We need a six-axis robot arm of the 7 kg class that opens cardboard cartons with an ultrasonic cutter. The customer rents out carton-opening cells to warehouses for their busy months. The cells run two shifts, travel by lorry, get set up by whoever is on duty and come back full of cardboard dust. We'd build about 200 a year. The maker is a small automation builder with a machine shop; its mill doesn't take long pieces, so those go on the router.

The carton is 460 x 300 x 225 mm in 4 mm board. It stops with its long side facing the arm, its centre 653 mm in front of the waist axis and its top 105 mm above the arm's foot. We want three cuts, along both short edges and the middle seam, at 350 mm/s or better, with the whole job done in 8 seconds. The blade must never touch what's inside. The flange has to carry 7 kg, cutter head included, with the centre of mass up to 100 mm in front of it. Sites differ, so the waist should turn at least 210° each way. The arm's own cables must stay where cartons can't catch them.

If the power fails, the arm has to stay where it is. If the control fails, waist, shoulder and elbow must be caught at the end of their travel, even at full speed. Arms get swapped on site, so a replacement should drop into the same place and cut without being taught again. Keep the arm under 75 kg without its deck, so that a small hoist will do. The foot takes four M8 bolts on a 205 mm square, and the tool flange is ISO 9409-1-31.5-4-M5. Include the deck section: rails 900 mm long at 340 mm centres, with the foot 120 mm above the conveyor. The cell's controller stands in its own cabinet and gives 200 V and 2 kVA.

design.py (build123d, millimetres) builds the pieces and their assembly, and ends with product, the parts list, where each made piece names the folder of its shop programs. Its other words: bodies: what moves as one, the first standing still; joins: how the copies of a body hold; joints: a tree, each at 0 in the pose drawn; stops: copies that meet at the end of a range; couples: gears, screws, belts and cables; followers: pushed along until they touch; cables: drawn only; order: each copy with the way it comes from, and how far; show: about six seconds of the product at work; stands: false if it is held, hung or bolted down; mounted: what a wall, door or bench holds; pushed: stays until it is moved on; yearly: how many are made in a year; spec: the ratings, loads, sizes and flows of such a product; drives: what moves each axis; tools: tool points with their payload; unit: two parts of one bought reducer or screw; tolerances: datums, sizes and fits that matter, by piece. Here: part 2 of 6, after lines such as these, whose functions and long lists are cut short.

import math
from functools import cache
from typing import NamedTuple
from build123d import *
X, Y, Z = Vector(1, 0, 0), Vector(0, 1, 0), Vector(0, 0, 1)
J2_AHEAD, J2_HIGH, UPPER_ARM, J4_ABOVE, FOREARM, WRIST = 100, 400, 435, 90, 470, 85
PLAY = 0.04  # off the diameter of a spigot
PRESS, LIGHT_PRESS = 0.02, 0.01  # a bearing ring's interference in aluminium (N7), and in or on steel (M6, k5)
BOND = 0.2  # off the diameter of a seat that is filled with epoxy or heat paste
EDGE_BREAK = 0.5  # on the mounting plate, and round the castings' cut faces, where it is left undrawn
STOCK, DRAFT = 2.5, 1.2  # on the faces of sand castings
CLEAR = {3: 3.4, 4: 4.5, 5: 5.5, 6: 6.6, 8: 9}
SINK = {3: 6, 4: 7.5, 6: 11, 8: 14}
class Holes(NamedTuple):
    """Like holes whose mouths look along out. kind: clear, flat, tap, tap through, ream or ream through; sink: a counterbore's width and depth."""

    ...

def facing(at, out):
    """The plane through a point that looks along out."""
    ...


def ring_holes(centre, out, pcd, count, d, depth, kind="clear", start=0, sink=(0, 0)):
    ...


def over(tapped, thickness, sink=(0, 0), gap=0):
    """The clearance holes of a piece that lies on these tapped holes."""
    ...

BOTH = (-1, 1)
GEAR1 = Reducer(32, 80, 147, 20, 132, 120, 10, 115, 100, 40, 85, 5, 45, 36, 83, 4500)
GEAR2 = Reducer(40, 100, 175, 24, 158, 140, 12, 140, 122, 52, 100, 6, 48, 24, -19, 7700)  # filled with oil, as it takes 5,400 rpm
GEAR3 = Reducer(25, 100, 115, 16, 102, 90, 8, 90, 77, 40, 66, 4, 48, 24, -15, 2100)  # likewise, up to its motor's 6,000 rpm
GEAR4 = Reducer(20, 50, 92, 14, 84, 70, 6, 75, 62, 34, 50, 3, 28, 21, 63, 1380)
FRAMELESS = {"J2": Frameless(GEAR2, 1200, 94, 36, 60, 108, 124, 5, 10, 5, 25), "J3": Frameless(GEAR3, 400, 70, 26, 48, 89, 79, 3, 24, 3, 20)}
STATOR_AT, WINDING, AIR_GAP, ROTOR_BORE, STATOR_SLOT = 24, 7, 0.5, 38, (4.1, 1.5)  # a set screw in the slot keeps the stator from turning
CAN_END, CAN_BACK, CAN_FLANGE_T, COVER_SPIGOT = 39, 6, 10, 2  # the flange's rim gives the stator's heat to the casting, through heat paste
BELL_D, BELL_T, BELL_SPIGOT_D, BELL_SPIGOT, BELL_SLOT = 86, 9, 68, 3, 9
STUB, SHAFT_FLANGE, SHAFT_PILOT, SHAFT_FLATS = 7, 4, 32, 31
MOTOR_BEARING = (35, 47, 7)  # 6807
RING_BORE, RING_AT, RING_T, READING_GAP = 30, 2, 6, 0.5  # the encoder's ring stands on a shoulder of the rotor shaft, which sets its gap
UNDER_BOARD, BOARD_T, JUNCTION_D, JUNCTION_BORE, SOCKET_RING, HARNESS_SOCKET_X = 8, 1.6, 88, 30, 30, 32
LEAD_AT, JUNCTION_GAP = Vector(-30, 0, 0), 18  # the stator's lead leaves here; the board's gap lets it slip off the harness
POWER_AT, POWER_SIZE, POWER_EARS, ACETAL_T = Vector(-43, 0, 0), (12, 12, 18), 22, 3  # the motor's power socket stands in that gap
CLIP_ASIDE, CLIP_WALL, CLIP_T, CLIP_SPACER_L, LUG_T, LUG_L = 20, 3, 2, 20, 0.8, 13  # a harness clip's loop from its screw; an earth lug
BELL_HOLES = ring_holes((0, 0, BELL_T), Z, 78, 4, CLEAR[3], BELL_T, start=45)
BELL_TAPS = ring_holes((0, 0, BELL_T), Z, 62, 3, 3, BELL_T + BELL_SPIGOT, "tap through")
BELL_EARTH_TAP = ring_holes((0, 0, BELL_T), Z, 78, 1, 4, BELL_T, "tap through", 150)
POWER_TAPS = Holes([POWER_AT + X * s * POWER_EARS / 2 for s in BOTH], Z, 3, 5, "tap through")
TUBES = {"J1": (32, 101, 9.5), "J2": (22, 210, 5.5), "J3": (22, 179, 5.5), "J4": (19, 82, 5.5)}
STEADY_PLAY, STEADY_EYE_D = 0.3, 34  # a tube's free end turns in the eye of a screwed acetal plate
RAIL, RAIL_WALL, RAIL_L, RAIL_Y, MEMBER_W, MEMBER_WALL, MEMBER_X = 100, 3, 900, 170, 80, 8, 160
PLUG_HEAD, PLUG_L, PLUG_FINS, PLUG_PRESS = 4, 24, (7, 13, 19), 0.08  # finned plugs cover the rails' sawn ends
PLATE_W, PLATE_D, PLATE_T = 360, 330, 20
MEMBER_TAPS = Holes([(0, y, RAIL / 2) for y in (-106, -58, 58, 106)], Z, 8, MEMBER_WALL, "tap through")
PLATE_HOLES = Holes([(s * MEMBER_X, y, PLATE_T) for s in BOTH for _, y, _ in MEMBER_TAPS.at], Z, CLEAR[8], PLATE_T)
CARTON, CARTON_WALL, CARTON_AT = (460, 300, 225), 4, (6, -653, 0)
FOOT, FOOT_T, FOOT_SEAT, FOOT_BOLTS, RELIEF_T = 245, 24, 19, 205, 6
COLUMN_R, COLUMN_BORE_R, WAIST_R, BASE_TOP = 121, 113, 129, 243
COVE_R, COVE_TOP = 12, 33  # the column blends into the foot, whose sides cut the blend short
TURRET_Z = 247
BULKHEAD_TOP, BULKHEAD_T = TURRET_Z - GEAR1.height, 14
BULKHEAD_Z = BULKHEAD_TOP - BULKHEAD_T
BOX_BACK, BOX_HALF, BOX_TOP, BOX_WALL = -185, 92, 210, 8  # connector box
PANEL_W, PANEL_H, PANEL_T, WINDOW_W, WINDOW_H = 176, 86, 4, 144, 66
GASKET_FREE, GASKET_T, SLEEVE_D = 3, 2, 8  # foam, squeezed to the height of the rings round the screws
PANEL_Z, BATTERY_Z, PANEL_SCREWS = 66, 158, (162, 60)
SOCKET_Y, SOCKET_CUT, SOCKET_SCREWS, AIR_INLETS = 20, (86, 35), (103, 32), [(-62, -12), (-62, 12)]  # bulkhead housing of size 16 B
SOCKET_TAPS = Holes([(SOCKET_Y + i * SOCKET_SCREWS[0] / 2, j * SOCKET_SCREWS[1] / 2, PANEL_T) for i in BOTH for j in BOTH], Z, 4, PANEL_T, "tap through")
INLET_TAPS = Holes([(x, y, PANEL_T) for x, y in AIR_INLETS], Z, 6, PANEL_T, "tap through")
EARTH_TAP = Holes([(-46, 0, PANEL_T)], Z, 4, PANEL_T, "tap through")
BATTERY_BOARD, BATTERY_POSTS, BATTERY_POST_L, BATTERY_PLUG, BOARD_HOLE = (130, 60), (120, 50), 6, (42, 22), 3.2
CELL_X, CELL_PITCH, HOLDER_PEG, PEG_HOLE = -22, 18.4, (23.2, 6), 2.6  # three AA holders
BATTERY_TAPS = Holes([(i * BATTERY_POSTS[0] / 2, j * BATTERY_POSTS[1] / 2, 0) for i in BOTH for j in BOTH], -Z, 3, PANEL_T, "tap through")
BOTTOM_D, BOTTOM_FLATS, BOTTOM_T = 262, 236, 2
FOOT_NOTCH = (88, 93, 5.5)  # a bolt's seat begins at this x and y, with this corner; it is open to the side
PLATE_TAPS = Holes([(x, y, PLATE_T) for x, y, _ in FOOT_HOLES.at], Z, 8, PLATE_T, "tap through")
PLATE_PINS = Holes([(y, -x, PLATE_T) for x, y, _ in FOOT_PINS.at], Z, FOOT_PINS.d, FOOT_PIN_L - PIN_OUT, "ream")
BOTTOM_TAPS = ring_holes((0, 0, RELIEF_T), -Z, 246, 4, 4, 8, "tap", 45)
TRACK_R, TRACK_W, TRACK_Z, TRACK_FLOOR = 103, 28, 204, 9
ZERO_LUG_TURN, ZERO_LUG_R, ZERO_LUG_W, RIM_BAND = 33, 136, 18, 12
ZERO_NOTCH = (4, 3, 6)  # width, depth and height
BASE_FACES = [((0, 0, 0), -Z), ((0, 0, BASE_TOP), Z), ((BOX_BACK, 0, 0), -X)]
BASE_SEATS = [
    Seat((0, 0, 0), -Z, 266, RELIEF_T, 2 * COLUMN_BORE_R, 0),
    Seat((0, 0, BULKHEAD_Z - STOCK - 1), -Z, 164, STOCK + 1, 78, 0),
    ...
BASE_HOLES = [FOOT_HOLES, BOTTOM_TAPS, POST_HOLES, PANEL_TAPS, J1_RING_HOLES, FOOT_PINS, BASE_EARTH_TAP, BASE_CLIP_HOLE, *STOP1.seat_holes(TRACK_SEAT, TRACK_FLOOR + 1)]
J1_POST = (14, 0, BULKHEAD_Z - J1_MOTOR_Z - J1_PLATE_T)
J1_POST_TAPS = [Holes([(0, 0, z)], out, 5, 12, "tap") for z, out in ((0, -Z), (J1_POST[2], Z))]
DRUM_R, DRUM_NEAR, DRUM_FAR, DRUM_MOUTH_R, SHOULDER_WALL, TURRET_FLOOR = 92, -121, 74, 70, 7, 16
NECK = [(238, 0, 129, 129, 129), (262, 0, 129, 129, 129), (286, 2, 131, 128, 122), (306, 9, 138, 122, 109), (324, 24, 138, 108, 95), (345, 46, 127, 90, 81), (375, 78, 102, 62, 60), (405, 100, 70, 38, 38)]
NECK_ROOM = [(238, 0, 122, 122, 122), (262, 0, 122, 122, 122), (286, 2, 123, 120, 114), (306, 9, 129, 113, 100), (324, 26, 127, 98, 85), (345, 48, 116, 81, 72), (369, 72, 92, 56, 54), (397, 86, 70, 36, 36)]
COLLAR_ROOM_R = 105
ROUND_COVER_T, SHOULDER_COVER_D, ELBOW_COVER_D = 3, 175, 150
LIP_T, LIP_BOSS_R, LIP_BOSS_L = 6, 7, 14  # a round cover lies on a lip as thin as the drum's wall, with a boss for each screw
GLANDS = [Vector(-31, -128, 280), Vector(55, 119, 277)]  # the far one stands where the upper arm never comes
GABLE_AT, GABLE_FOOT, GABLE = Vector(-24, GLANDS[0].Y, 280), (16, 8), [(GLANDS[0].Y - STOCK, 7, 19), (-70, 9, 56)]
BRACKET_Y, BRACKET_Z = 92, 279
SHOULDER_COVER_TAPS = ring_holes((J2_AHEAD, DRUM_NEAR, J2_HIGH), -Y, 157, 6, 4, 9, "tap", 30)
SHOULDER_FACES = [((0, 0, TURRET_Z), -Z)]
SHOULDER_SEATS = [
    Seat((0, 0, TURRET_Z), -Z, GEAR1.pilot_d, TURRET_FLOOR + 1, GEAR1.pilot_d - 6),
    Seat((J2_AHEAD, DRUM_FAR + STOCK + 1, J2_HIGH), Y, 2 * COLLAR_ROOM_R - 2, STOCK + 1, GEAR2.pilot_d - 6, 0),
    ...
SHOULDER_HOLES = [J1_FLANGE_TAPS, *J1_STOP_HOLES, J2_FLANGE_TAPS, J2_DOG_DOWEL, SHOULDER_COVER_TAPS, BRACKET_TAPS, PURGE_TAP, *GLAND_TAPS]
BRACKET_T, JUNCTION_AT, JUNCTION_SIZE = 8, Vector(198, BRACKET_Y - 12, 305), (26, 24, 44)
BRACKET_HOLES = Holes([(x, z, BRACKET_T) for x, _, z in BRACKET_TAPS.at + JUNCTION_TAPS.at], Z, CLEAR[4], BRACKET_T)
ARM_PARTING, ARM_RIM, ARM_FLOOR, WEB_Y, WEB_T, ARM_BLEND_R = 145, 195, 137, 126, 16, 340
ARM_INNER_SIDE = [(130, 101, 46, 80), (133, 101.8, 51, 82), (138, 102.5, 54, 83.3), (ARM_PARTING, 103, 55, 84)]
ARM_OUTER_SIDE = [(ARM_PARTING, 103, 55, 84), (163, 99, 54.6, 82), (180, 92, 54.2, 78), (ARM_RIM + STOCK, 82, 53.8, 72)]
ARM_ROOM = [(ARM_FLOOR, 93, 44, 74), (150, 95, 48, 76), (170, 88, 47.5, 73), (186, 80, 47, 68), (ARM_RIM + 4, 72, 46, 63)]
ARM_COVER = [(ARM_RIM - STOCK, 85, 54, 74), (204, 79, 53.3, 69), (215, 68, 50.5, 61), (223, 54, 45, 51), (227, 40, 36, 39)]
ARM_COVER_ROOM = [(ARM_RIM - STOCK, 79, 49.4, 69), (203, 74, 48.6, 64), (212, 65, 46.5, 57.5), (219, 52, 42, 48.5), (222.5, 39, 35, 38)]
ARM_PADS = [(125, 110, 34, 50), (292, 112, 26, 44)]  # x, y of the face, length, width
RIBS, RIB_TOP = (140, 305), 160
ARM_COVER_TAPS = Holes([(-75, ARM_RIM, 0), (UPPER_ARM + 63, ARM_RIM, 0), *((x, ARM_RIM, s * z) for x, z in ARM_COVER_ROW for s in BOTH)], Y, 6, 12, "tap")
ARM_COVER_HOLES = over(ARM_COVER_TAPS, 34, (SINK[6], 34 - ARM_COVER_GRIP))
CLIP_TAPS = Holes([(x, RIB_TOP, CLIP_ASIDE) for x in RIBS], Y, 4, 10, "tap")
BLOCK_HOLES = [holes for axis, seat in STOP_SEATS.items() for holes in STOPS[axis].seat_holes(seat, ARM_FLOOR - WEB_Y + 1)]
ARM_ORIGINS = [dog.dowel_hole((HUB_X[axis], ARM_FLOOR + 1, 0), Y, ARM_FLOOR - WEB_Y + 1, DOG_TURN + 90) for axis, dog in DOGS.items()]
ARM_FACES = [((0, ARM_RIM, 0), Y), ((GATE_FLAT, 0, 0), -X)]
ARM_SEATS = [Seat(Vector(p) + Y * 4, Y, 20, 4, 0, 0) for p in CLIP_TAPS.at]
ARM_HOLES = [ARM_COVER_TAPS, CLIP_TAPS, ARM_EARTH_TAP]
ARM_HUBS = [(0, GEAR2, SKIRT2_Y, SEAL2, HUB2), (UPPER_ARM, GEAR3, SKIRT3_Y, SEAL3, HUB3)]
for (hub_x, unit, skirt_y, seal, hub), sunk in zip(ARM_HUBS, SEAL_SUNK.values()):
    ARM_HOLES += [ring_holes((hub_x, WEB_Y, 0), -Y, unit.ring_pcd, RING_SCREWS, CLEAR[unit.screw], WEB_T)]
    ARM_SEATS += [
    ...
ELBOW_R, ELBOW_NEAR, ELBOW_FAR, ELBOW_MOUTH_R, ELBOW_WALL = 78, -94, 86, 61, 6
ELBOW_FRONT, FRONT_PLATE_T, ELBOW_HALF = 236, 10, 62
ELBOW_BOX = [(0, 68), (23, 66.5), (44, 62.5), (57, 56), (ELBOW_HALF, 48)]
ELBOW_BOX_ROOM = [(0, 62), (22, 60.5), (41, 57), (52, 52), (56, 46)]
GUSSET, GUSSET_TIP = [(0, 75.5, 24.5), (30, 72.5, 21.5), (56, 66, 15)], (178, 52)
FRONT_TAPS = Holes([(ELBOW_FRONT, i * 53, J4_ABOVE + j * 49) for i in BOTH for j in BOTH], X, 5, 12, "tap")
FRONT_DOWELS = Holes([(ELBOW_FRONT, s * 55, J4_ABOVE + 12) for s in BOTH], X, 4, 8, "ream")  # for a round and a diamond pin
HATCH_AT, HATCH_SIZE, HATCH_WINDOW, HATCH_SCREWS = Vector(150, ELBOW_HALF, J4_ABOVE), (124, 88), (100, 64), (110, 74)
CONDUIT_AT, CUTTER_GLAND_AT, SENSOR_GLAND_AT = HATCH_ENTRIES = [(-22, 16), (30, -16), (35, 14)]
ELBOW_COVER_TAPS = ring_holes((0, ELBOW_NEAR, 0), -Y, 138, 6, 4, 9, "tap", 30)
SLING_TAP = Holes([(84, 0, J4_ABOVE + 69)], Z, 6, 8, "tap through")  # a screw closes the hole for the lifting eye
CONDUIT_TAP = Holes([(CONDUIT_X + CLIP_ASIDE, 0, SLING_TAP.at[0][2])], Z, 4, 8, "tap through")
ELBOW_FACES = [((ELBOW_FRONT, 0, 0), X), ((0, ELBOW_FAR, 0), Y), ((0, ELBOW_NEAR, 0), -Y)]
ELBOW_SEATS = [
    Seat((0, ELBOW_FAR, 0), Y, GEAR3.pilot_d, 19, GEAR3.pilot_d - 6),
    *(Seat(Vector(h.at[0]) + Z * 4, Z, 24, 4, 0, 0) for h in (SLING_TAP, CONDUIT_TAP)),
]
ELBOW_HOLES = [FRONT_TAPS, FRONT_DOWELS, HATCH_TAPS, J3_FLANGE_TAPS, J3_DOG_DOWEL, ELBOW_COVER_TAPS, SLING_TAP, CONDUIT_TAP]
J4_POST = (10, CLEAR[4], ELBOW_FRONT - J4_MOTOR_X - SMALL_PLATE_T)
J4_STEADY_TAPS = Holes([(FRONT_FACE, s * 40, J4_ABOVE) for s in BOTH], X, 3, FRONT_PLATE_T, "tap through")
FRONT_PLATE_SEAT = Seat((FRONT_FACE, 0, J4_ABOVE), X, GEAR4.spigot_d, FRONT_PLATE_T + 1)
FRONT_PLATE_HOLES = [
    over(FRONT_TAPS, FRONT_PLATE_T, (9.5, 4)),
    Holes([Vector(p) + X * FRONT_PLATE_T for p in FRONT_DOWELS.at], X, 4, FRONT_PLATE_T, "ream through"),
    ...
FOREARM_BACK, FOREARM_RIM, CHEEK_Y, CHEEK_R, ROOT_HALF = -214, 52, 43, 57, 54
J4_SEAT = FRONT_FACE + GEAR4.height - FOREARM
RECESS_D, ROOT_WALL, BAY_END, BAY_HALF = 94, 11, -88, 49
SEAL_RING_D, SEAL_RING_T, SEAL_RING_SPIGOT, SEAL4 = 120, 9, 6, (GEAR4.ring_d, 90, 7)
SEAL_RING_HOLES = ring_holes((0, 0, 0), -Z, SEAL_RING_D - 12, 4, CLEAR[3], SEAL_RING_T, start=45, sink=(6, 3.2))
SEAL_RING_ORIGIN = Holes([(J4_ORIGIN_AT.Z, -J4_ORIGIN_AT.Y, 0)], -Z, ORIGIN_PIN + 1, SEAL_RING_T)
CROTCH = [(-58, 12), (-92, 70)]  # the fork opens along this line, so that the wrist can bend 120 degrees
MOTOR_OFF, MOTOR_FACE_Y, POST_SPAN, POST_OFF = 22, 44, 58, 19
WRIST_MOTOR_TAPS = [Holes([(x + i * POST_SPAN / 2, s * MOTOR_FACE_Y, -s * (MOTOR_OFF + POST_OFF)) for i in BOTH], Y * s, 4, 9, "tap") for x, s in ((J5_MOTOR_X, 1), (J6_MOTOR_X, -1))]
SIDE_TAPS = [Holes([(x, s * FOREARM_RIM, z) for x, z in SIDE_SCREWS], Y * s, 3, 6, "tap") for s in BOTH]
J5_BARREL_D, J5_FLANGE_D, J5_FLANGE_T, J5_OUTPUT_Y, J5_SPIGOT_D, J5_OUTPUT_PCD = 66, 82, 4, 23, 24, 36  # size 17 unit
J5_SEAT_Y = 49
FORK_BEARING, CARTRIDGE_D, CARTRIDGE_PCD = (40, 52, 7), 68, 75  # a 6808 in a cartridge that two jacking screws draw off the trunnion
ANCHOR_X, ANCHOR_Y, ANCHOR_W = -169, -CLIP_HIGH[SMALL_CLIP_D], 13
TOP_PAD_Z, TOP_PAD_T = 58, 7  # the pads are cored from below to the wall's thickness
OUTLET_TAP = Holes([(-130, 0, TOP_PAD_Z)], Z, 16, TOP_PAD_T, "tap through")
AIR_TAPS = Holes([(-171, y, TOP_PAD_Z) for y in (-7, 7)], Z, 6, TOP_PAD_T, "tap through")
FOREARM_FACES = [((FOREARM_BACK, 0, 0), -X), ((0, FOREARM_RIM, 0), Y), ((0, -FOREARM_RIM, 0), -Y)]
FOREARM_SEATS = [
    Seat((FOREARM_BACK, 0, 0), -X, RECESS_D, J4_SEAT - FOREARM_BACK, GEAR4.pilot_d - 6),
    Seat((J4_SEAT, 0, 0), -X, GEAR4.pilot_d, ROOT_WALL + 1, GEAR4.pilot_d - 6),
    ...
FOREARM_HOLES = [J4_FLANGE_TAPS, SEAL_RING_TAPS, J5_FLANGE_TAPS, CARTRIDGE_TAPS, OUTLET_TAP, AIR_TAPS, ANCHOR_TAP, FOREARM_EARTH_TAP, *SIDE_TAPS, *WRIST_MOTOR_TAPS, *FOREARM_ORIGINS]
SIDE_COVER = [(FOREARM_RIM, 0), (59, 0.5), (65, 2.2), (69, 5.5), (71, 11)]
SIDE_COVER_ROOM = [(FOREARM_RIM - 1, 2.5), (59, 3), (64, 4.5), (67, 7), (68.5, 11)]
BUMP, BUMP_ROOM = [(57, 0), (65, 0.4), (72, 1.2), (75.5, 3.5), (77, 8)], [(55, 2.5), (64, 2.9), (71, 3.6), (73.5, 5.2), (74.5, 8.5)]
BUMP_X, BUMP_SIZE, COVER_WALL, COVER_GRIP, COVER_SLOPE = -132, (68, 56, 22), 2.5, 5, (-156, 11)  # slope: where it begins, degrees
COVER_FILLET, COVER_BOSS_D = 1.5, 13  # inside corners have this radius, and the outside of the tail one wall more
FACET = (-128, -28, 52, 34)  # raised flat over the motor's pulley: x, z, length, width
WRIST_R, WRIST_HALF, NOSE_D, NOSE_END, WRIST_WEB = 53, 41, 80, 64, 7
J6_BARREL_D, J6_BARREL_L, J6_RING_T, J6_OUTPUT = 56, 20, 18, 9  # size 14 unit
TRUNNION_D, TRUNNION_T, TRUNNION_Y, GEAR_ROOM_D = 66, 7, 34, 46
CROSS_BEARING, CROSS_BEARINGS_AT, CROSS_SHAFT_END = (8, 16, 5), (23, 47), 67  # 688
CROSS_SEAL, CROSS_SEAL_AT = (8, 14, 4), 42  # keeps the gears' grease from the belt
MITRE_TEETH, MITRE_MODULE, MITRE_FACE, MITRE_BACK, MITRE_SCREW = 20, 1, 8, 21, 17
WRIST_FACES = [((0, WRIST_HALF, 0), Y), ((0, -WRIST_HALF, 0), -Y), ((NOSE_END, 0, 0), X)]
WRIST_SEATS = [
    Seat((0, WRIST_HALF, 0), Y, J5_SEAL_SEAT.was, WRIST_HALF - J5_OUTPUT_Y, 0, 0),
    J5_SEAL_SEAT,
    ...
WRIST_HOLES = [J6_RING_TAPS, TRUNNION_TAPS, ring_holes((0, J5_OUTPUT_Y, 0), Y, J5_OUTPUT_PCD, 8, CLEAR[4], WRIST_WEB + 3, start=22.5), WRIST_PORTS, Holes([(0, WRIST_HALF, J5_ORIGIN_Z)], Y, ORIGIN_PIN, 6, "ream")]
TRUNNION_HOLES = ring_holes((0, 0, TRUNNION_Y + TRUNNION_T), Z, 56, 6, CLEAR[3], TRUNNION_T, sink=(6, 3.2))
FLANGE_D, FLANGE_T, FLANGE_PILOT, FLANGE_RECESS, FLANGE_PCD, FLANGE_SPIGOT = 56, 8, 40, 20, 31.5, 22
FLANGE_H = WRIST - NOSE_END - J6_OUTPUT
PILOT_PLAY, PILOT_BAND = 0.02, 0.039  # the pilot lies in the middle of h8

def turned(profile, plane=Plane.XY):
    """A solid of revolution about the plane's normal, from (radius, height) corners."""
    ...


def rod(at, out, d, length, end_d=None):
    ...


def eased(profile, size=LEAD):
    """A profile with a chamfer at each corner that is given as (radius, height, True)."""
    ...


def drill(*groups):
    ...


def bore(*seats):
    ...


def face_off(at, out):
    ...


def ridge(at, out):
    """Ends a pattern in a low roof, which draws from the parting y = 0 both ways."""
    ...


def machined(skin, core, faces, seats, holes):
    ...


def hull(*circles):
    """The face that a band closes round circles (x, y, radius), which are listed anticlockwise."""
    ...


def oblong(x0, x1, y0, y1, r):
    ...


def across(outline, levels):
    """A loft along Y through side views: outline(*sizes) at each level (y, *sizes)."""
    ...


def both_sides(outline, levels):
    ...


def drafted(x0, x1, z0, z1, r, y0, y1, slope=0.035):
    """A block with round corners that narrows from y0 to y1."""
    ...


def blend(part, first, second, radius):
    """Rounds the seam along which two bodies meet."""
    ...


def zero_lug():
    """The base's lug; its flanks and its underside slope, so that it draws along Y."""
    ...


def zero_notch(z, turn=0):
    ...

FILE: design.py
@cache
def base_skin():
    half, lean, ledge = FOOT / 2, FOOT / 2 * math.tan(math.radians(DRAFT)), (WAIST_R + 2, BASE_TOP - RIM_BAND)
    toe = (COLUMN_R + COVE_R, COVE_TOP - COVE_R)
    with BuildPart() as skin:
        with BuildSketch(Plane.XY.offset(-10)) as plan:
            Polygon((half + 1.5, 0), (half + 1.5 - lean, half), (lean - half - 1.5, half), (-half - 1.5, 0), (lean - half - 1.5, -half), (half + 1.5 - lean, -half), align=None)
            fillet(plan.vertices().filter_by(lambda v: abs(v.Y) > 1), 14)
        extrude(amount=50)
        ridge((0, 0, FOOT_T), Z)
        with BuildSketch(Plane.XZ):
            with BuildLine():
                Polyline(ledge, (WAIST_R, ledge[1] + 2), (WAIST_R, 255), (0, 255), (0, 5), (toe[0], 5), toe)
                TangentArc(toe, (COLUMN_R, COVE_TOP), tangent=(-1, 0))
                Line((COLUMN_R, COVE_TOP), (COLUMN_R, 165))
                TangentArc((COLUMN_R, 165), ledge, tangent=(0, 1))
            make_face()
        revolve(axis=Axis.Z)
        with BuildSketch():
            Circle(FOOT)
            add(plan.sketch_local, mode=Mode.SUBTRACT)
        extrude(amount=COVE_TOP, mode=Mode.SUBTRACT)
        add(zero_lug())
        add(both_sides(lambda k: oblong(BOX_BACK - 30, -40, -30, BOX_TOP - k, 8), [(0, 0), (BOX_HALF, 2)]))
        ridge((0, 0, -STOCK - lean), -Z)
        ridge((0, 0, BASE_TOP + STOCK + lean), Z)
        ridge((BOX_BACK - STOCK - 2, 0, 0), -X)
    return skin.part


@cache
def base_core():
    under, above, throat = BULKHEAD_Z - STOCK, BULKHEAD_TOP + STOCK, GEAR1.spigot_d / 2 - 3
    with BuildPart() as core:
        add(turned([(0, -60), (COLUMN_BORE_R, -60), (COLUMN_BORE_R, 189), (COLUMN_BORE_R - 6, 195), (84, 195), (79, under), (throat, under), (throat, above),
                    (77, above), (79, above + 3), (79, 247), (92, 247), (92, 209), (96, 206), (111, 206), (115, 209), (120, 238), (120, 300), (0, 300)]))
        extrude(Plane.YZ.offset(-60) * oblong(BOX_WALL - BOX_HALF, BOX_HALF - BOX_WALL, 14, 195, 10), BOX_BACK + 60 + 16, dir=X)
        for z in (PANEL_Z, BATTERY_Z):
            add(both_sides(lambda k: oblong(BOX_BACK - 35, -150, z - WINDOW_H / 2 - k, z + WINDOW_H / 2 + k, 3), [(0, 1.6), (WINDOW_W / 2, 0)]))
        ridge((0, 0, -45), -Z)
        ridge((0, 0, 290), Z)
        ridge((BOX_BACK - 28, 0, 0), -X)
    return core.part


def foot_seat(end, side):
    x, _, corner = FOOT_NOTCH
    return Plane.XZ.offset(-side * FOOT / 2) * oblong(*sorted((end * x, end * (x + 45))), FOOT_SEAT, FOOT_SEAT + 12, corner)


def make_base():
    with BuildPart() as base:
        add(machined(base_skin(), base_core(), BASE_FACES, BASE_SEATS, BASE_HOLES))
        add(turned(ring(2 * TRACK_R - TRACK_W, 2 * TRACK_R + TRACK_W, TRACK_Z, BASE_TOP)), mode=Mode.SUBTRACT)
        extrude(zero_notch(BASE_TOP, ZERO_LUG_TURN), ZERO_NOTCH[2], dir=-Z, mode=Mode.SUBTRACT)
        for end in BOTH:
            for side in BOTH:
                extrude(foot_seat(end, side), FOOT / 2 - FOOT_NOTCH[1], dir=Y * -side, mode=Mode.SUBTRACT)
    return base.part


def neck(levels):
    return Solid.make_loft([Wire.make_ellipse(a, (near + far) / 2, Plane((x, (far - near) / 2, z), x_dir=-X, z_dir=Z)) for z, x, a, near, far in levels])


def gable(r, height):
    (x, _, z), (half, drop) = GABLE_AT, GABLE_FOOT
    return hull((x - half, z - drop, r), (x + half, z - drop, r), (x, z + height, r))


@cache
def shoulder_skin():
    axis, near, far = facing((J2_AHEAD, 0, J2_HIGH), Y).rotated((0, -90, 0)), DRUM_NEAR - STOCK, DRUM_FAR + STOCK
    turret, drum = neck(NECK), turned([(0, near), (DRUM_R - 4, near), (DRUM_R, 0), (DRUM_R - 5, 135), (0, 135)], axis)
    with BuildPart() as skin:
        add([turret, drum])
        blend(skin.part, turret, drum, 10)
        add(rod((J2_AHEAD, far, J2_HIGH), Y, 2 * COLLAR_ROOM_R, 70, 2 * COLLAR_ROOM_R + 24), mode=Mode.SUBTRACT)
        add(both_sides(lambda k: hull((120, 236, 4), (136 - k, 236, 4), (129 - k, 290 - k, 3), (120, 290 - k, 3)), [(0, 0), (9, 1)]))  # zero lug
        add(across(gable, GABLE))
        add(rod(GLANDS[1] - Y * 20, Y, 30, 20 + STOCK, 28))
        add(drafted(92, 122, BRACKET_Z - 10, BRACKET_Z + 10, 9, 45, BRACKET_Y + STOCK, 0.022))
        ridge((0, 0, TURRET_Z - STOCK - 2.5), -Z)
    return skin.part


def lip_bosses(taps, centre):
    """The bosses behind a drum's lip, each drawn out into the wall."""
    ends = [(at, at + (at - Vector(centre)).normalized() * 2 * LIP_BOSS_R) for at in taps.at]
    return [across(lambda r: hull((a.X, a.Z, r), (b.X, b.Z, r)), [(a.Y, LIP_BOSS_R + 0.5), (a.Y + LIP_BOSS_L, LIP_BOSS_R)]) for a, b in ends]


@cache
def shoulder_core():
    axis, inside, throat = facing((J2_AHEAD, 0, J2_HIGH), Y).rotated((0, -90, 0)), DRUM_R - SHOULDER_WALL, GEAR2.pilot_d / 2 - 3
    with BuildPart() as core:
        add(neck(NECK_ROOM))
        add(turned([(0, DRUM_NEAR - 35), (DRUM_MOUTH_R - 2, DRUM_NEAR - 35), (DRUM_MOUTH_R, DRUM_NEAR + LIP_T), (inside - 6, DRUM_NEAR + LIP_T), (inside - 4, DRUM_NEAR + LIP_T + 2),
                    (inside, 0), (inside - 5, 140), (0, 140)], axis))
        add(lip_bosses(SHOULDER_COVER_TAPS, (J2_AHEAD, DRUM_NEAR, J2_HIGH)), mode=Mode.SUBTRACT)
        add(turned([(0, DRUM_FAR - 20), (inside + 4, DRUM_FAR - 20), (inside + 16, DRUM_FAR - 6), (COLLAR_ROOM_R + 7, DRUM_FAR - 5), (COLLAR_ROOM_R + 21, 150), (0, 150)], axis), mode=Mode.SUBTRACT)
        add(rod((J2_AHEAD, DRUM_FAR - 22, J2_HIGH), Y, 2 * throat + 1, 57, 2 * throat - 2))
        face_off((0, 0, TURRET_Z + TURRET_FLOOR), -Z)
        add(rod((0, 0, TURRET_Z + TURRET_FLOOR + 2), -Z, GEAR1.pilot_d - 6, 70))
        ridge((0, 0, TURRET_Z - 45), -Z)
    return core.part


def make_shoulder():
    with BuildPart() as shoulder:
        add(machined(shoulder_skin(), shoulder_core(), SHOULDER_FACES, SHOULDER_SEATS, SHOULDER_HOLES))
        extrude(zero_notch(TURRET_Z), ZERO_NOTCH[2], dir=Z, mode=Mode.SUBTRACT)
    return shoulder.part


def dog_bone(shoulder_r, waist, elbow_r):
    """Side view of the upper arm: two hubs that blend into a straight waist."""
    ends = []
    for x, r, way in ((0, shoulder_r, 1), (UPPER_ARM, elbow_r, -1)):
        turn = math.acos((waist + ARM_BLEND_R) / (r + ARM_BLEND_R))
        start = x + way * (r + ARM_BLEND_R) * math.sin(turn)
        upper = [(start - way * ARM_BLEND_R * math.sin(turn * k / 2), waist + ARM_BLEND_R * (1 - math.cos(turn * k / 2))) for k in range(3)]
        ends.append((upper + [(x - way * r, 0)] + [(u, -v) for u, v in upper[::-1]])[::way])
    edges = []
    for here, there in (ends, ends[::-1]):
        edges += [*(Edge.make_three_point_arc(*here[k : k + 3]) for k in (0, 2, 4)), Edge.make_line(here[-1], there[0])]
    return Face(Wire(edges))


def pear(x, way, r, reach, tip):
    """Side view of a hub that draws out along the arm, with hollow flanks."""
    along = ((r + ARM_BLEND_R) ** 2 - (tip + ARM_BLEND_R) ** 2 + reach**2) / (2 * reach)
    centre = Vector(along, math.sqrt((r + ARM_BLEND_R) ** 2 - along**2))
    first, last = (-centre).normalized(), (X * reach - centre).normalized()
    upper = [(x + way * p.X, p.Y) for p in (centre + ray.normalized() * ARM_BLEND_R for ray in (first, first + last, last))]
    points = upper + [(x + way * (reach + tip), 0)] + [(u, -v) for u, v in upper[::-1]] + [(x - way * r, 0), upper[0]]
    return Face(Wire([Edge.make_three_point_arc(*points[k : k + 3]) for k in (0, 2, 4, 6)]))


@cache
def upper_arm_skin():
    with BuildPart() as skin:
        add(across(dog_bone, ARM_INNER_SIDE))
        add(across(dog_bone, ARM_OUTER_SIDE))
        for (x, _, y, seal, hub), way in zip(ARM_HUBS, (1, -1)):
            add(turned([(0, hub[0][0]), hub[0][1::-1], hub[-1][1::-1], (0, hub[-1][0])], facing((x, 0, 0), Y)))
            add(across(lambda r, *sizes: pear(x, way, r - 1.5, *sizes), hub))
            add(rod((x, y - 5, 0), Y, seal[1] - 5, WEB_Y - STOCK - y + 5, seal[1] - 9), mode=Mode.SUBTRACT)
        for x, y, length, width in ARM_PADS:
            add(drafted(x - length / 2 - 2, x + length / 2 + 2, -width / 2 - 2, width / 2 + 2, 6, 132, y, 0.1))
    return skin.part


def cover_boss(x, z, *levels):
    """The boss of a cover screw, drawn out into the wall; levels are y and radius."""
    outward = Vector(x - min(max(x, 0), UPPER_ARM), z).normalized() * 25
    return across(lambda r: hull((x, z, r), (x + outward.X, z + outward.Y, r)), levels)


@cache
def upper_arm_core(rim_stock=0):
    """Stock on the rim's inner edge lets the cover's face clean up at its full width."""
    rim, sizes = ARM_ROOM[-1][0], [size - rim_stock for size in ARM_ROOM[-1][1:]]
    with BuildPart() as core:
        add(across(dog_bone, [*ARM_ROOM[:-1], (rim, *sizes)]))
        add([cover_boss(x, z, (ARM_RIM - 20, 7), (rim + 2, 6.5)) for x, _, z in ARM_COVER_TAPS.at], mode=Mode.SUBTRACT)
        for x, _, z in CLIP_TAPS.at:
            add(drafted(x - 4, x + 4, -70, 70, 2, ARM_FLOOR - 1, RIB_TOP - 4), mode=Mode.SUBTRACT)
            add(rod((x, ARM_FLOOR - 1, z), Y, 15, RIB_TOP + STOCK - ARM_FLOOR + 1, 13), mode=Mode.SUBTRACT)
        for x, unit, *_ in ARM_HUBS:
            add(rod((x, ARM_FLOOR - 1, 0), Y, unit.ring_pcd + 16, WEB_Y + WEB_T + STOCK - ARM_FLOOR + 1, unit.ring_pcd + 9), mode=Mode.SUBTRACT)
            add(rod((x, WEB_Y + 24, 0), -Y, unit.spigot_d - 5, 50, unit.spigot_d - 9))
        add(across(dog_bone, [(rim, *sizes), (rim + 30, *(s - 2 for s in sizes))]))
    return core.part


def make_upper_arm():
    return machined(upper_arm_skin(), upper_arm_core(), ARM_FACES, ARM_SEATS, ARM_HOLES + BLOCK_HOLES + ARM_ORIGINS)


@cache
def upper_arm_cover_skin():
    return across(dog_bone, ARM_COVER)


@cache
def upper_arm_cover_core():
    rim, *sizes = ARM_COVER_ROOM[0]
    with BuildPart() as core:
        add(across(dog_bone, ARM_COVER_ROOM))
        add([cover_boss(x, z, (rim - 1, 8.5), (rim + 39, 10)) for x, _, z in ARM_COVER_TAPS.at], mode=Mode.SUBTRACT)
        add(across(dog_bone, [(rim - 20, *(size - 1.5 for size in sizes)), (rim, *sizes)]))
    return core.part


def make_upper_arm_cover():
    return machined(upper_arm_cover_skin(), upper_arm_cover_core(), [((0, ARM_RIM, 0), -Y)], [], [ARM_COVER_HOLES])


def elbow_box(levels):
    return both_sides(lambda r: hull((ELBOW_FRONT + 50, J4_ABOVE, r), (72, J4_ABOVE, r), (6, J4_ABOVE - 21, r - 21)), levels)


def gusset(wall=0):
    return both_sides(lambda r, tip: hull((0, 0, r - wall), (*GUSSET_TIP, tip - wall)), [(y * (1 - wall / GUSSET[-1][0]), *sizes) for y, *sizes in GUSSET])


@cache
def elbow_skin():
    near, far = ELBOW_NEAR - STOCK, ELBOW_FAR + STOCK
    box, drum = elbow_box(ELBOW_BOX), turned([(0, near), (ELBOW_R - 2, near), (ELBOW_R, 0), (ELBOW_R - 1.9, far), (0, far)], facing((0, 0, 0), Y).rotated((0, 90, 0)))
    with BuildPart() as skin:
        add([box, drum])
        blend(skin.part, box, drum, 14)
        add(gusset())
        add([rod(Vector(h.at[0]) - Z * 4, Z, 22, 4 + STOCK, 15) for h in (SLING_TAP, CONDUIT_TAP)])
        ridge((ELBOW_FRONT + STOCK + 1.5, 0, 0), X)
    return skin.part


@cache
def elbow_core():
    inside, throat = ELBOW_R - ELBOW_WALL, GEAR3.pilot_d / 2 - 3
    with BuildPart() as core:
        add(elbow_box(ELBOW_BOX_ROOM))
        add(turned([(0, ELBOW_NEAR - 35), (ELBOW_MOUTH_R - 2, ELBOW_NEAR - 35), (ELBOW_MOUTH_R, ELBOW_NEAR + LIP_T), (inside - 4, ELBOW_NEAR + LIP_T), (inside - 2, ELBOW_NEAR + LIP_T + 2),
                    (inside, 0), (inside - 1.3, ELBOW_FAR - 21), (inside - 5, ELBOW_FAR - 17), (throat + 1, ELBOW_FAR - 17),
                    (throat - 1, ELBOW_FAR + 35), (0, ELBOW_FAR + 35)], facing((0, 0, 0), Y).rotated((0, 90, 0))))
        add(lip_bosses(ELBOW_COVER_TAPS, (0, ELBOW_NEAR, 0)), mode=Mode.SUBTRACT)
        add(gusset(ELBOW_WALL))
        boss = [(0, STOCK), (8, STOCK), (8, -18), (0, -26)]
        add([turned(boss, facing(p, X)) for p in FRONT_TAPS.at + FRONT_DOWELS.at], mode=Mode.SUBTRACT)
        ridge((ELBOW_FRONT + 40, 0, 0), X)
    return core.part


def hatch_window(inset=0):
    x, y = (size / 2 - inset for size in HATCH_WINDOW)
    return facing(HATCH_AT, Y) * oblong(-x, x, -y, y, 12)


def make_elbow():
    with BuildPart() as elbow:
        add(machined(elbow_skin(), elbow_core(), ELBOW_FACES, ELBOW_SEATS, ELBOW_HOLES))
        extrude(hatch_window(), ELBOW_WALL + 1, dir=-Y, mode=Mode.SUBTRACT)
    return elbow.part


def forearm_side(inset, back=FOREARM_BACK):
    """Side view of the forearm and its covers."""
    corner = 13
    return hull((back + corner, corner - ROOT_HALF, corner - inset), (0, 0, CHEEK_R - inset), (back + corner, ROOT_HALF - corner, corner - inset))


@cache
def forearm_skin():
    with BuildPart() as skin:
        add(both_sides(lambda k: forearm_side(k, FOREARM_BACK - STOCK), [(0, -2), (FOREARM_RIM + STOCK, 0.1)]))
        for holes in (OUTLET_TAP, AIR_TAPS):
            add(rod((holes.at[0][0], 0, TOP_PAD_Z - 5), Z, 36, 5 + STOCK, 29))
    return skin.part


@cache
def forearm_core():
    bay, (tip, _), out = J4_SEAT + ROOT_WALL, CROTCH[0], FOREARM_RIM + STOCK
    with BuildPart() as core:
        extrude(Plane.XZ * oblong(bay, BAY_END, -BAY_HALF, BAY_HALF, 4), out, both=True)
        extrude(Plane.XZ * hull((BAY_END, -38, 6), (tip - 13, -8, 6), (tip - 13, 8, 6), (BAY_END, 38, 6)), CHEEK_Y, both=True)
        for holes in WRIST_MOTOR_TAPS:
            for x, y, z in holes.at:
                low, high = sorted((math.copysign(abs(z) - 6, z), math.copysign(BAY_HALF + 9, z)))
                extrude(Plane.XZ.offset(-y - holes.out.Y * STOCK) * oblong(x - 6, x + 6, low, high, 5), 19, dir=-holes.out, mode=Mode.SUBTRACT)
        anchor = oblong(ANCHOR_X - ANCHOR_W / 2, ANCHOR_X + ANCHOR_W / 2, -BAY_HALF - 9, ANCHOR_W / 2 - CLIP_ASIDE, 5)
        extrude(Plane.XZ.offset(-ANCHOR_Y - STOCK) * anchor, ANCHOR_W, dir=-Y, mode=Mode.SUBTRACT)
        for side in BOTH:
            add(drafted(bay, BAY_END, -BAY_HALF, BAY_HALF, 4, side * out, side * (out + 25)))
        add([rod((holes.at[0][0], 0, TOP_PAD_Z - TOP_PAD_T), -Z, 28, 3, 39) for holes in (OUTLET_TAP, AIR_TAPS)])
        face_off((bay, 0, 0), -X)  # the hollow under the rear pad ends at the wall that carries the J4 reducer
        recess, throat = RECESS_D / 2 - 3, GEAR4.pilot_d / 2 - 3
        add(turned([(0, FOREARM_BACK - 40), (recess, FOREARM_BACK - 40), (recess, J4_SEAT - STOCK), (throat, J4_SEAT - STOCK), (throat, bay + 2), (0, bay + 2)], facing((0, 0, 0), X)))
        ridge((FOREARM_BACK - 35, 0, 0), -X)
    return core.part


@cache
def fork_core():
    (x0, z0), (x1, z1) = CROTCH
    with BuildPart() as core:
        add(both_sides(lambda k: Face(Wire.make_polygon([(x0, -z0), (x1 + k, k - z1), (90 - k, k - z1), (90 - k, z1 - k), (x1 + k, z1 - k), (x0, z0)])), [(0, 0), (CHEEK_Y, 3)]))
        for side in BOTH:
            add(rod((0, side * (CHEEK_Y - 1), 0), Y * side, J5_BARREL_D - 5, 35, J5_BARREL_D - 8))
    return core.part


def make_forearm():
    return machined(forearm_skin(), [forearm_core(), fork_core()], FOREARM_FACES, FOREARM_SEATS, FOREARM_HOLES)


@cache
def wrist_skin():
    out, far = WRIST_HALF + STOCK, J5_OUTPUT_Y + STOCK
    with BuildPart() as skin:
        add(turned([(0, -out), (WRIST_R - 1, -out), (WRIST_R, 0), (WRIST_R - 1, out), (0, out)], facing((0, 0, 0), Y).rotated((0, 180, 0))))
        add(rod((0, 0, 0), X, NOSE_D, NOSE_END + 10))
        ridge((NOSE_END + STOCK + 1, 0, 0), X)
        add(rod((0, out, 0), -Y, J5_BARREL_D - 1, out - far, J5_BARREL_D - 3), mode=Mode.SUBTRACT)
    return skin.part


@cache
def wrist_core():
    room, floor = GEAR_ROOM_D / 2 - STOCK, J5_OUTPUT_Y - WRIST_WEB - STOCK
    with BuildPart() as core:
        add(turned([(0, -WRIST_HALF - 30), (room - 1.5, -WRIST_HALF - 30), (room, -WRIST_HALF), (room - 1, floor - 3), (room - 4, floor), (0, floor)], facing((0, 0, 0), Y).rotated((0, 180, 0))))
        add(turned([(0, 0), (10, 0), (10, NOSE_END - 19), (J6_BARREL_D / 2 - 3, NOSE_END - 19), (J6_BARREL_D / 2 - 3, NOSE_END + 40), (0, NOSE_END + 40)], facing((0, 0, 0), X)))
        ridge((NOSE_END + 35, 0, 0), X)
    return core.part


def make_wrist():
    return machined(wrist_skin(), wrist_core(), WRIST_FACES, WRIST_SEATS, WRIST_HOLES)


# ================================================================ Covers and panels
def side_cover_body(levels, bump, wall=0):
    (length, width, corner), (start, slope) = BUMP_SIZE, COVER_SLOPE
    dome = across(lambda k: oblong(BUMP_X - length / 2 + k, BUMP_X + length / 2 - k, MOTOR_OFF - width / 2 + k, MOTOR_OFF + width / 2 - k, corner - k), bump)
    out = Y.rotate(Axis.Z, slope)
    with BuildPart() as body:
        add(across(forearm_side, levels))
        face_off((start, SIDE_COVER[-1][0] - wall, 0), out)
        tail = body.faces().sort_by(lambda face: face.normal_at().dot(out))[-1]
        shell = fillet([edge for edge in tail.edges() if (edge @ 0.5).X < start - 1], COVER_FILLET + COVER_WALL - wall)
        add(dome)
        if not wall:
            blend(body.part, shell, dome, COVER_FILLET)
    return body.part

def forearm_cover_outside():
    (x, z, length, width), top = FACET, SIDE_COVER[-1][0]
    well = [(0, -1), (1.9, -1), (1.9, COVER_GRIP), (3.5, COVER_GRIP), (3.9, 25), (0, 25)]
    with BuildPart() as outside:
        add(side_cover_body(SIDE_COVER, BUMP))
        add(drafted(x - length / 2, x + length / 2, z - width / 2, z + width / 2, 3, top - 1, top + 0.8, 0.8))
        add([turned(well, facing(p, Y)) for p in SIDE_TAPS[1].at], mode=Mode.SUBTRACT)
    return outside.part


def forearm_cover_inside():
    """Each screw's boss runs into the roof with a cove."""
    (start, slope), toe = COVER_SLOPE, COVER_BOSS_D / 2 + COVER_FILLET + 0.4
    with BuildPart() as cove:
        with BuildSketch(Plane.XZ):
            Polygon((0, -1), (toe, -1), (toe, 0), (toe - COVER_FILLET, COVER_FILLET), (COVER_BOSS_D / 2 - 2, 4 * COVER_FILLET), (0, 4 * COVER_FILLET), align=None)
            with Locations((toe, COVER_FILLET - 0.05)):
                Circle(COVER_FILLET, mode=Mode.SUBTRACT)
        revolve(axis=Axis.Z)
    with BuildPart() as room:
        add(side_cover_body(SIDE_COVER_ROOM, BUMP_ROOM, COVER_WALL))
        for x, y, z in SIDE_TAPS[1].at:
            lean = slope * (x < start)
            roof = Plane((x, SIDE_COVER_ROOM[-1][0] + (x - start) * math.tan(math.radians(lean)), z), x_dir=Z, z_dir=-Y.rotate(Axis.Z, lean))
            add(rod((x, y - 2, z), Y, COVER_BOSS_D, 30, COVER_BOSS_D + 1.2), mode=Mode.SUBTRACT)
            add(roof * cove.part, mode=Mode.SUBTRACT)
    return room.part


def make_forearm_cover():
    with BuildPart() as cover:
        add(forearm_cover_outside())
        add(forearm_cover_inside(), mode=Mode.SUBTRACT)
    return cover.part


def round_cover(d, taps):
    centre = sum(taps.at, Vector()) / len(taps.at)
    with BuildPart() as cover:
        with BuildSketch():
            Circle(d / 2)
            with PolarLocations((taps.at[0] - centre).length, len(taps.at), 30):
                Circle(CLEAR[taps.d] / 2, mode=Mode.SUBTRACT)
        extrude(amount=ROUND_COVER_T)
    return cover.part


def make_shoulder_cover():
    return round_cover(SHOULDER_COVER_D, SHOULDER_COVER_TAPS)


def make_elbow_cover():
    return round_cover(ELBOW_COVER_D, ELBOW_COVER_TAPS)


def bottom_cover_outline():
    with BuildSketch() as outline:
        Circle(BOTTOM_D / 2)
        Rectangle(BOTTOM_FLATS, BOTTOM_FLATS, mode=Mode.INTERSECT)
        with Locations([(p.X, p.Y) for p in BOTTOM_TAPS.at]):
            Circle(CLEAR[4] / 2, mode=Mode.SUBTRACT)
    return outline.sketch


def panel_outline():
    with BuildSketch() as outline:
        RectangleRounded(PANEL_W, PANEL_H, 5)
        with GridLocations(*PANEL_SCREWS, 2, 2):
            Circle(CLEAR[4] / 2, mode=Mode.SUBTRACT)
    return outline.sketch


def plate(outline, thickness):
    with BuildPart() as piece:
        extrude(outline, thickness, dir=Z)
    return piece.part


def make_bottom_cover():
    return plate(bottom_cover_outline(), BOTTOM_T)


def make_panel_gasket():
    with BuildSketch() as outline:
        RectangleRounded(PANEL_W + 1, PANEL_H + 1, 5.5)
        RectangleRounded(WINDOW_W + 2, WINDOW_H + 4, 3, mode=Mode.SUBTRACT)
        with GridLocations(*PANEL_SCREWS, 2, 2):
            Circle(SLEEVE_D / 2, mode=Mode.SUBTRACT)
    return plate(outline.sketch, GASKET_FREE)


def make_connector_panel():
    with BuildPart() as panel:
        extrude(panel_outline(), PANEL_T)
        with Locations((SOCKET_Y, 0, 0)):
            Box(*SOCKET_CUT, 4 * PANEL_T, mode=Mode.SUBTRACT)
        drill(SOCKET_TAPS, INLET_TAPS, EARTH_TAP)
    return panel.part


def make_battery_cover():
    with BuildPart() as cover:
        extrude(panel_outline(), PANEL_T)
        drill(BATTERY_TAPS)
    return cover.part


def make_battery_board():
    with BuildSketch() as outline:
        Rectangle(*BATTERY_BOARD)
        with GridLocations(*BATTERY_POSTS, 2, 2):
            Circle(BOARD_HOLE / 2, mode=Mode.SUBTRACT)
        with Locations([(CELL_X + s * HOLDER_PEG[0], k * CELL_PITCH - s * HOLDER_PEG[1]) for s in BOTH for k in (-1, 0, 1)]):
            Circle(PEG_HOLE / 2, mode=Mode.SUBTRACT)
    return plate(outline.sketch, BOARD_T)


def junction_board_outline():
    with BuildSketch() as outline:
        Circle(JUNCTION_D / 2)
        Circle(JUNCTION_BORE / 2, mode=Mode.SUBTRACT)
        Rectangle(JUNCTION_D, JUNCTION_GAP, align=(Align.MAX, Align.CENTER), mode=Mode.SUBTRACT)
    return outline.face()


def make_junction_board():
    with BuildSketch() as outline:
        add(junction_board_outline())
        with Locations([(p.X, p.Y) for p in BELL_HOLES.at]):
            Circle(BOARD_HOLE / 2, mode=Mode.SUBTRACT)
    return plate(outline.sketch, BOARD_T)


def make_socket_bracket():
    """Lies on the junction board under two of its screws, and bridges its gap. Its eye steadies the long cable tube, and keeps it off the rotor shaft."""
    posts = [(p.X, p.Y) for p in BELL_HOLES.at[1:3]]
    with BuildSketch() as outline:
        add(hull((*posts[0], 4.5), (POWER_TAPS.at[0].X, 0, 6), (*posts[1], 4.5)))
        add(hull((0, 0, STEADY_EYE_D / 2), (posts[0][0], 0, STEADY_EYE_D / 2)))
        fillet(outline.vertices().sort_by_distance((posts[0][0], 0))[:2], 4)
        Circle((TUBES["J2"][0] + STEADY_PLAY) / 2, mode=Mode.SUBTRACT)
        with Locations(POWER_AT):
            Rectangle(POWER_SIZE[0] + 1, POWER_SIZE[1] + 1, mode=Mode.SUBTRACT)
        with Locations(*posts, *POWER_TAPS.at):
            Circle(CLEAR[3] / 2, mode=Mode.SUBTRACT)
    return plate(outline.sketch, ACETAL_T)


def make_j4_tube_steady():
    """Keeps the J4 cable tube's free end off the wave generator."""
    posts = [(0, y) for _, y, _ in J4_STEADY_TAPS.at]
    with BuildSketch() as outline:
        RectangleRounded(TUBES["J4"][0] + 7, 2 * posts[1][1] + 12, 8)
        Circle((TUBES["J4"][0] + STEADY_PLAY) / 2, mode=Mode.SUBTRACT)
        with Locations(posts):
            Circle(CLEAR[3] / 2, mode=Mode.SUBTRACT)
    return plate(outline.sketch, ACETAL_T)


def make_conduit_bracket():
    with BuildSketch() as outline:
        Polygon((92, 271), (207, 271), (207, 313), (190, 313), (172, 295), (140, 286), (92, 286), align=None)
        fillet(outline.vertices(), 4)
        with Locations([(x, y) for x, y, _ in BRACKET_HOLES.at]):
            Circle(CLEAR[4] / 2, mode=Mode.SUBTRACT)
    return plate(outline.sketch, BRACKET_T)


def make_elbow_hatch():
    with BuildSketch() as outline:
        RectangleRounded(*HATCH_SIZE, 7)
        with GridLocations(*HATCH_SCREWS, 2, 2):
            Circle(CLEAR[4] / 2, mode=Mode.SUBTRACT)
        with Locations(HATCH_ENTRIES):
            Circle(16.5 / 2, mode=Mode.SUBTRACT)
    return plate(outline.sketch, ROUND_COVER_T)


def front_plate_outline():
    """Seen along X, about the J4 axis: height first, then width."""
    crown = [(r, -y) for y, r in ELBOW_BOX[:0:-1]] + [(r, y) for y, r in ELBOW_BOX]
    with BuildSketch() as outline:
        with BuildLine():
            for side in BOTH:
                points = [(side * r, side * y) for r, y in crown]
                for a, b, c in ((0, 1, 2), (2, 4, 6), (6, 7, 8)):
                    ThreePointArc(points[a], points[b], points[c])
                Line(points[-1], (-points[0][0], -points[0][1]))
        make_face()
    return facing((ELBOW_FRONT, 0, J4_ABOVE), X) * outline.face()


def make_elbow_front_plate():
    with BuildPart() as front:
        extrude(front_plate_outline(), FRONT_PLATE_T, dir=X)
        bore(FRONT_PLATE_SEAT)
        drill(*FRONT_PLATE_HOLES)
    return front.part


# ================================================================ Deck
def box_tube(plane, width, wall, length):
    with BuildPart() as tube:
        with BuildSketch(plane):
            RectangleRounded(width, RAIL, 2 * wall)
            RectangleRounded(width - 2 * wall, RAIL - 2 * wall, wall, mode=Mode.SUBTRACT)
        extrude(amount=length / 2, both=True)
    return tube.part


def make_deck_rail():
    return box_tube(Plane.YZ, RAIL, RAIL_WALL, RAIL_L)


def make_rail_plug():
    """The rail's end is Z = 0. The fins are made 1 over the bore, and are drawn folded back to it"""
    inside = RAIL - 2 * RAIL_WALL
    with BuildPart() as plug:
        with BuildSketch():
            RectangleRounded(RAIL, RAIL, 2 * RAIL_WALL)
        extrude(amount=PLUG_HEAD)
        fillet(plug.edges().group_by(Axis.Z)[-1], 2)
        with BuildSketch():
            RectangleRounded(inside - 4, inside - 4, 4)
        extrude(amount=-PLUG_L)
        with BuildSketch(*(Plane.XY.offset(-depth) for depth in PLUG_FINS)):
            RectangleRounded(inside + PLUG_PRESS, inside + PLUG_PRESS, RAIL_WALL + PLUG_PRESS / 2)
        extrude(amount=-1)
        with BuildSketch():
            RectangleRounded(inside - 8, inside - 8, 2)
        extrude(amount=-PLUG_L, mode=Mode.SUBTRACT)
    return plug.part


def make_cross_member():
    with BuildPart() as member:
        add(box_tube(Plane.XZ, MEMBER_W, MEMBER_WALL, 2 * RAIL_Y - RAIL))
        drill(MEMBER_TAPS)
    return member.part


def mounting_plate_outline():
    with BuildSketch() as outline:
        RectangleRounded(PLATE_W, PLATE_D, 6)
        add(offset(Face(bottom_cover_outline().face().outer_wire()), 2, mode=Mode.PRIVATE), mode=Mode.SUBTRACT)  # bottom cover and J1 motor come out downward
    return outline.sketch


def make_mounting_plate():
    with BuildPart() as mounting:
        extrude(mounting_plate_outline(), PLATE_T)
        chamfer(mounting.faces().filter_by(Plane.XY).edges(), EDGE_BREAK)
        drill(PLATE_HOLES, PLATE_TAPS, PLATE_PINS)
    return mounting.part


def make_carton():
    with BuildPart() as carton:
        with Locations((0, 0, CARTON[2] / 2)):
            Box(*CARTON)
            Box(*(size - 2 * CARTON_WALL for size in CARTON), mode=Mode.SUBTRACT)
    return carton.part


# ================================================================ Turned pieces
def lathed(profile, *holes):
    with BuildPart() as piece:
        with BuildSketch(Plane.XZ):
            add(Face(Wire.make_polygon(profile)))
        revolve(axis=Axis.Z)
        drill(*holes)
    return piece.part


def ring(inside, outside, z0, z1):
    return [(inside / 2, z0), (outside / 2, z0), (outside / 2, z1), (inside / 2, z1)]


def sleeve_profile(d, hole, length):
    return eased([(hole / 2, 0), (d / 2, 0, True), (d / 2, length, True), (hole / 2, length)], 0.3)


def make_j1_motor_post():
    return lathed(sleeve_profile(*J1_POST), *J1_POST_TAPS)


def make_j4_motor_post():
    return lathed(sleeve_profile(*J4_POST))


def motor_housing_profile(motor):
    """A cup that is open toward the reducer, so that it comes off with its stator."""
    r, flange, can, shoulder, end = motor.stator_d / 2, (motor.unit.pilot_d - BOND) / 2, motor.can_d / 2, STATOR_AT + motor.stack, motor.length
    back_wall = [(BELL_SPIGOT_D / 2, end - CAN_BACK), (r - 1, end - CAN_BACK)] if r - 1 > BELL_SPIGOT_D / 2 else []
    return eased([(r, 0, True), (flange, 0, True), (flange, CAN_FLANGE_T), (can, CAN_FLANGE_T), (can, end, True), (BELL_SPIGOT_D / 2, end, True), *back_wall, (r - 1, shoulder), (r, shoulder)])


def motor_housing_holes(motor):
    """For the reducer's screws, the end bell's spacers and the stator's set screw; a housing without a wide flange has wells for its screws."""
    places, end = motor.cover_taps.at, motor.length
    holes = [
        Holes(places, -Z, CLEAR[motor.screw], motor.grip),
        Holes([(p.X, p.Y, end) for p in BELL_HOLES.at], Z, 3, CAN_BACK + 1, "tap"),
        Holes([(0, motor.can_d / 2, STATOR_AT + motor.stack / 2)], Y, 4, (motor.can_d - motor.stator_d) / 2 + 1, "tap through"),
    ]
    return holes + [Holes([p + Z * end for p in places], Z, SINK[motor.screw], end - motor.grip, "flat")] if motor.pcd < motor.can_d else holes


def make_j2_motor_housing():
    return lathed(motor_housing_profile(FRAMELESS["J2"]), *motor_housing_holes(FRAMELESS["J2"]))


def make_j3_motor_housing():
    return lathed(motor_housing_profile(FRAMELESS["J3"]), *motor_housing_holes(FRAMELESS["J3"]))


def rotor_shaft_profile(motor):
    journal, flange, rim, collar = motor.length - 1, STUB + SHAFT_FLANGE, motor.flange_d / 2, ROTOR_BORE / 2 + 2
    hollow, pilot, seat, nose = motor.unit.bore / 2, (SHAFT_PILOT - PLAY) / 2, (ROTOR_BORE - PLAY) / 2, (RING_BORE - PLAY / 2) / 2
    tight, tail, past = (MOTOR_BEARING[0] + LIGHT_PRESS) / 2, (MOTOR_BEARING[0] - 0.1) / 2, journal + MOTOR_BEARING[2] + 1
    return eased([(hollow, STUB - 2.5), (pilot, STUB - 2.5, True), (pilot, STUB), (rim, STUB, True), (rim, flange, True), (collar, flange), (collar, STATOR_AT), (seat, STATOR_AT),
                  (seat, journal, True), (tight, journal), (tight, past), (tail, past + 0.5), (tail, motor.ring_shoulder, True),
                  (nose, motor.ring_shoulder), (nose, motor.shaft_end, True), (hollow, motor.shaft_end)], 0.3)


def rotor_shaft(motor):
    with BuildPart() as shaft:
        add(with_flats(lathed(rotor_shaft_profile(motor), over(motor.shaft_taps, SHAFT_FLANGE)), RING_BORE, [(motor.ring_shoulder + FLAT_DEPTH, motor.shaft_end)]))
        with Locations((0, 0, motor.length + BELL_T)), PolarLocations(SHAFT_FLATS / 2, 2):  # two flats drive the brake's hub
            Box(5, 30, 50, align=(Align.MIN, Align.CENTER, Align.MIN), mode=Mode.SUBTRACT)
    return shaft.part


def make_j2_rotor_shaft():
    return rotor_shaft(FRAMELESS["J2"])


def make_j3_rotor_shaft():
    return rotor_shaft(FRAMELESS["J3"])


BELL_FLOOR, BELL_BORE = MOTOR_BEARING[2] - 0.5, MOTOR_BEARING[1] - 4  # the bearing floats; the wave generator locates the shaft
BELL_PROFILE = eased([(MOTOR_BEARING[1] / 2, -BELL_SPIGOT, True), ((BELL_SPIGOT_D - PLAY) / 2, -BELL_SPIGOT, True), ((BELL_SPIGOT_D - PLAY) / 2, 0), (BELL_D / 2, 0, True), (BELL_D / 2, BELL_T, True),
                      (BELL_BORE / 2, BELL_T, True), (BELL_BORE / 2, BELL_FLOOR), (MOTOR_BEARING[1] / 2, BELL_FLOOR)])
BELL_NOTCH = (-BELL_D / 2, LEAD_AT.X + 3.5, -BELL_SLOT / 2, BELL_SLOT / 2, -BELL_SPIGOT, BELL_T)  # open to the rim, so that the bell slips off the stator's lead
CARTRIDGE_TOP, CARTRIDGE_LIP = J5_SEAT_Y + J5_FLANGE_T, (FORK_BEARING[1] / 2 - 1.5, CHEEK_Y + FORK_BEARING[2] + 0.5)
CARTRIDGE_PROFILE = eased([((FORK_BEARING[1] - PRESS) / 2, CHEEK_Y, True), ((CARTRIDGE_D - PLAY) / 2, CHEEK_Y, True), ((CARTRIDGE_D - PLAY) / 2, J5_SEAT_Y), (J5_FLANGE_D / 2, J5_SEAT_Y, True),
                           (J5_FLANGE_D / 2, CARTRIDGE_TOP, True), (CARTRIDGE_LIP[0], CARTRIDGE_TOP, True), CARTRIDGE_LIP, ((FORK_BEARING[1] - PRESS) / 2, CARTRIDGE_LIP[1])])
CARTRIDGE_HOLES = [ring_holes((0, 0, CARTRIDGE_TOP), Z, CARTRIDGE_PCD, 4, CLEAR[3], J5_FLANGE_T, start=45), ring_holes((0, 0, CARTRIDGE_TOP), Z, CARTRIDGE_PCD, 2, 3, J5_FLANGE_T, "tap through")]
SEAL_RING_PROFILE = eased([(SEAL4[1] / 2, 0, True), (SEAL_RING_D / 2, 0, True), (SEAL_RING_D / 2, SEAL_RING_T, True), ((RECESS_D - PLAY) / 2, SEAL_RING_T),
                           ((RECESS_D - PLAY) / 2, SEAL_RING_T + SEAL_RING_SPIGOT, True), (42, SEAL_RING_T + SEAL_RING_SPIGOT), (42, SEAL4[2]), (SEAL4[1] / 2, SEAL4[2])])
CROSS_SEAT_R, FORK_JOURNAL_R = (CROSS_BEARING[1] - LIGHT_PRESS) / 2, (FORK_BEARING[0] - 0.01) / 2  # h6: the fork bearing floats on its journal
TRUNNION_PROFILE = eased([
    (CROSS_SEAT_R, CROSS_BEARINGS_AT[0], True), (13, CROSS_BEARINGS_AT[0], True), (13, TRUNNION_Y), ((TRUNNION_D - PLAY) / 2, TRUNNION_Y, True), ((TRUNNION_D - PLAY) / 2, WRIST_HALF, True),
    (21.5, WRIST_HALF), (21.5, CHEEK_Y), (FORK_JOURNAL_R, CHEEK_Y), (FORK_JOURNAL_R, FOREARM_RIM, True), (CROSS_SEAT_R, FOREARM_RIM, True), (CROSS_SEAT_R, CROSS_BEARINGS_AT[1]),
    (CROSS_SEAL[1] / 2, CROSS_BEARINGS_AT[1]), (CROSS_SEAL[1] / 2, CROSS_BEARINGS_AT[0] + CROSS_BEARING[2]), (CROSS_SEAT_R, CROSS_BEARINGS_AT[0] + CROSS_BEARING[2])])
CROSS_SHAFT_PROFILE = eased([(0, 11), (4, 11, True), (4, MITRE_BACK), (5.2, MITRE_BACK), (5.2, CROSS_BEARINGS_AT[0]), (4, CROSS_BEARINGS_AT[0]), (4, CROSS_SHAFT_END, True), (0, CROSS_SHAFT_END)])
CROSS_SHAFT_FLATS, FLAT_L, FLAT_DEPTH = (MITRE_SCREW, FOREARM_RIM + 3.5), 6, 0.5
FLANGE_PROFILE = eased([(0, -2.5), ((FLANGE_SPIGOT - PLAY) / 2, -2.5, True), ((FLANGE_SPIGOT - PLAY) / 2, 0), (FLANGE_D / 2, 0, True), (FLANGE_D / 2, FLANGE_T), ((FLANGE_PILOT - PILOT_PLAY) / 2, FLANGE_T),
                        ((FLANGE_PILOT - PILOT_PLAY) / 2, FLANGE_H, True), (FLANGE_RECESS / 2, FLANGE_H, True), (FLANGE_RECESS / 2, FLANGE_H - 6), (0, FLANGE_H - 6)])


def make_end_bell():
    with BuildPart() as bell:
        add(lathed(BELL_PROFILE, BELL_HOLES, BELL_TAPS, BELL_EARTH_TAP))
        add(block(*BELL_NOTCH), mode=Mode.SUBTRACT)
    return bell.part


def make_bearing_cartridge():
    return lathed(CARTRIDGE_PROFILE, *CARTRIDGE_HOLES)


def make_j4_seal_ring():
    return lathed(SEAL_RING_PROFILE, SEAL_RING_HOLES, SEAL_RING_ORIGIN)


def make_trunnion():
    return lathed(TRUNNION_PROFILE, TRUNNION_HOLES)
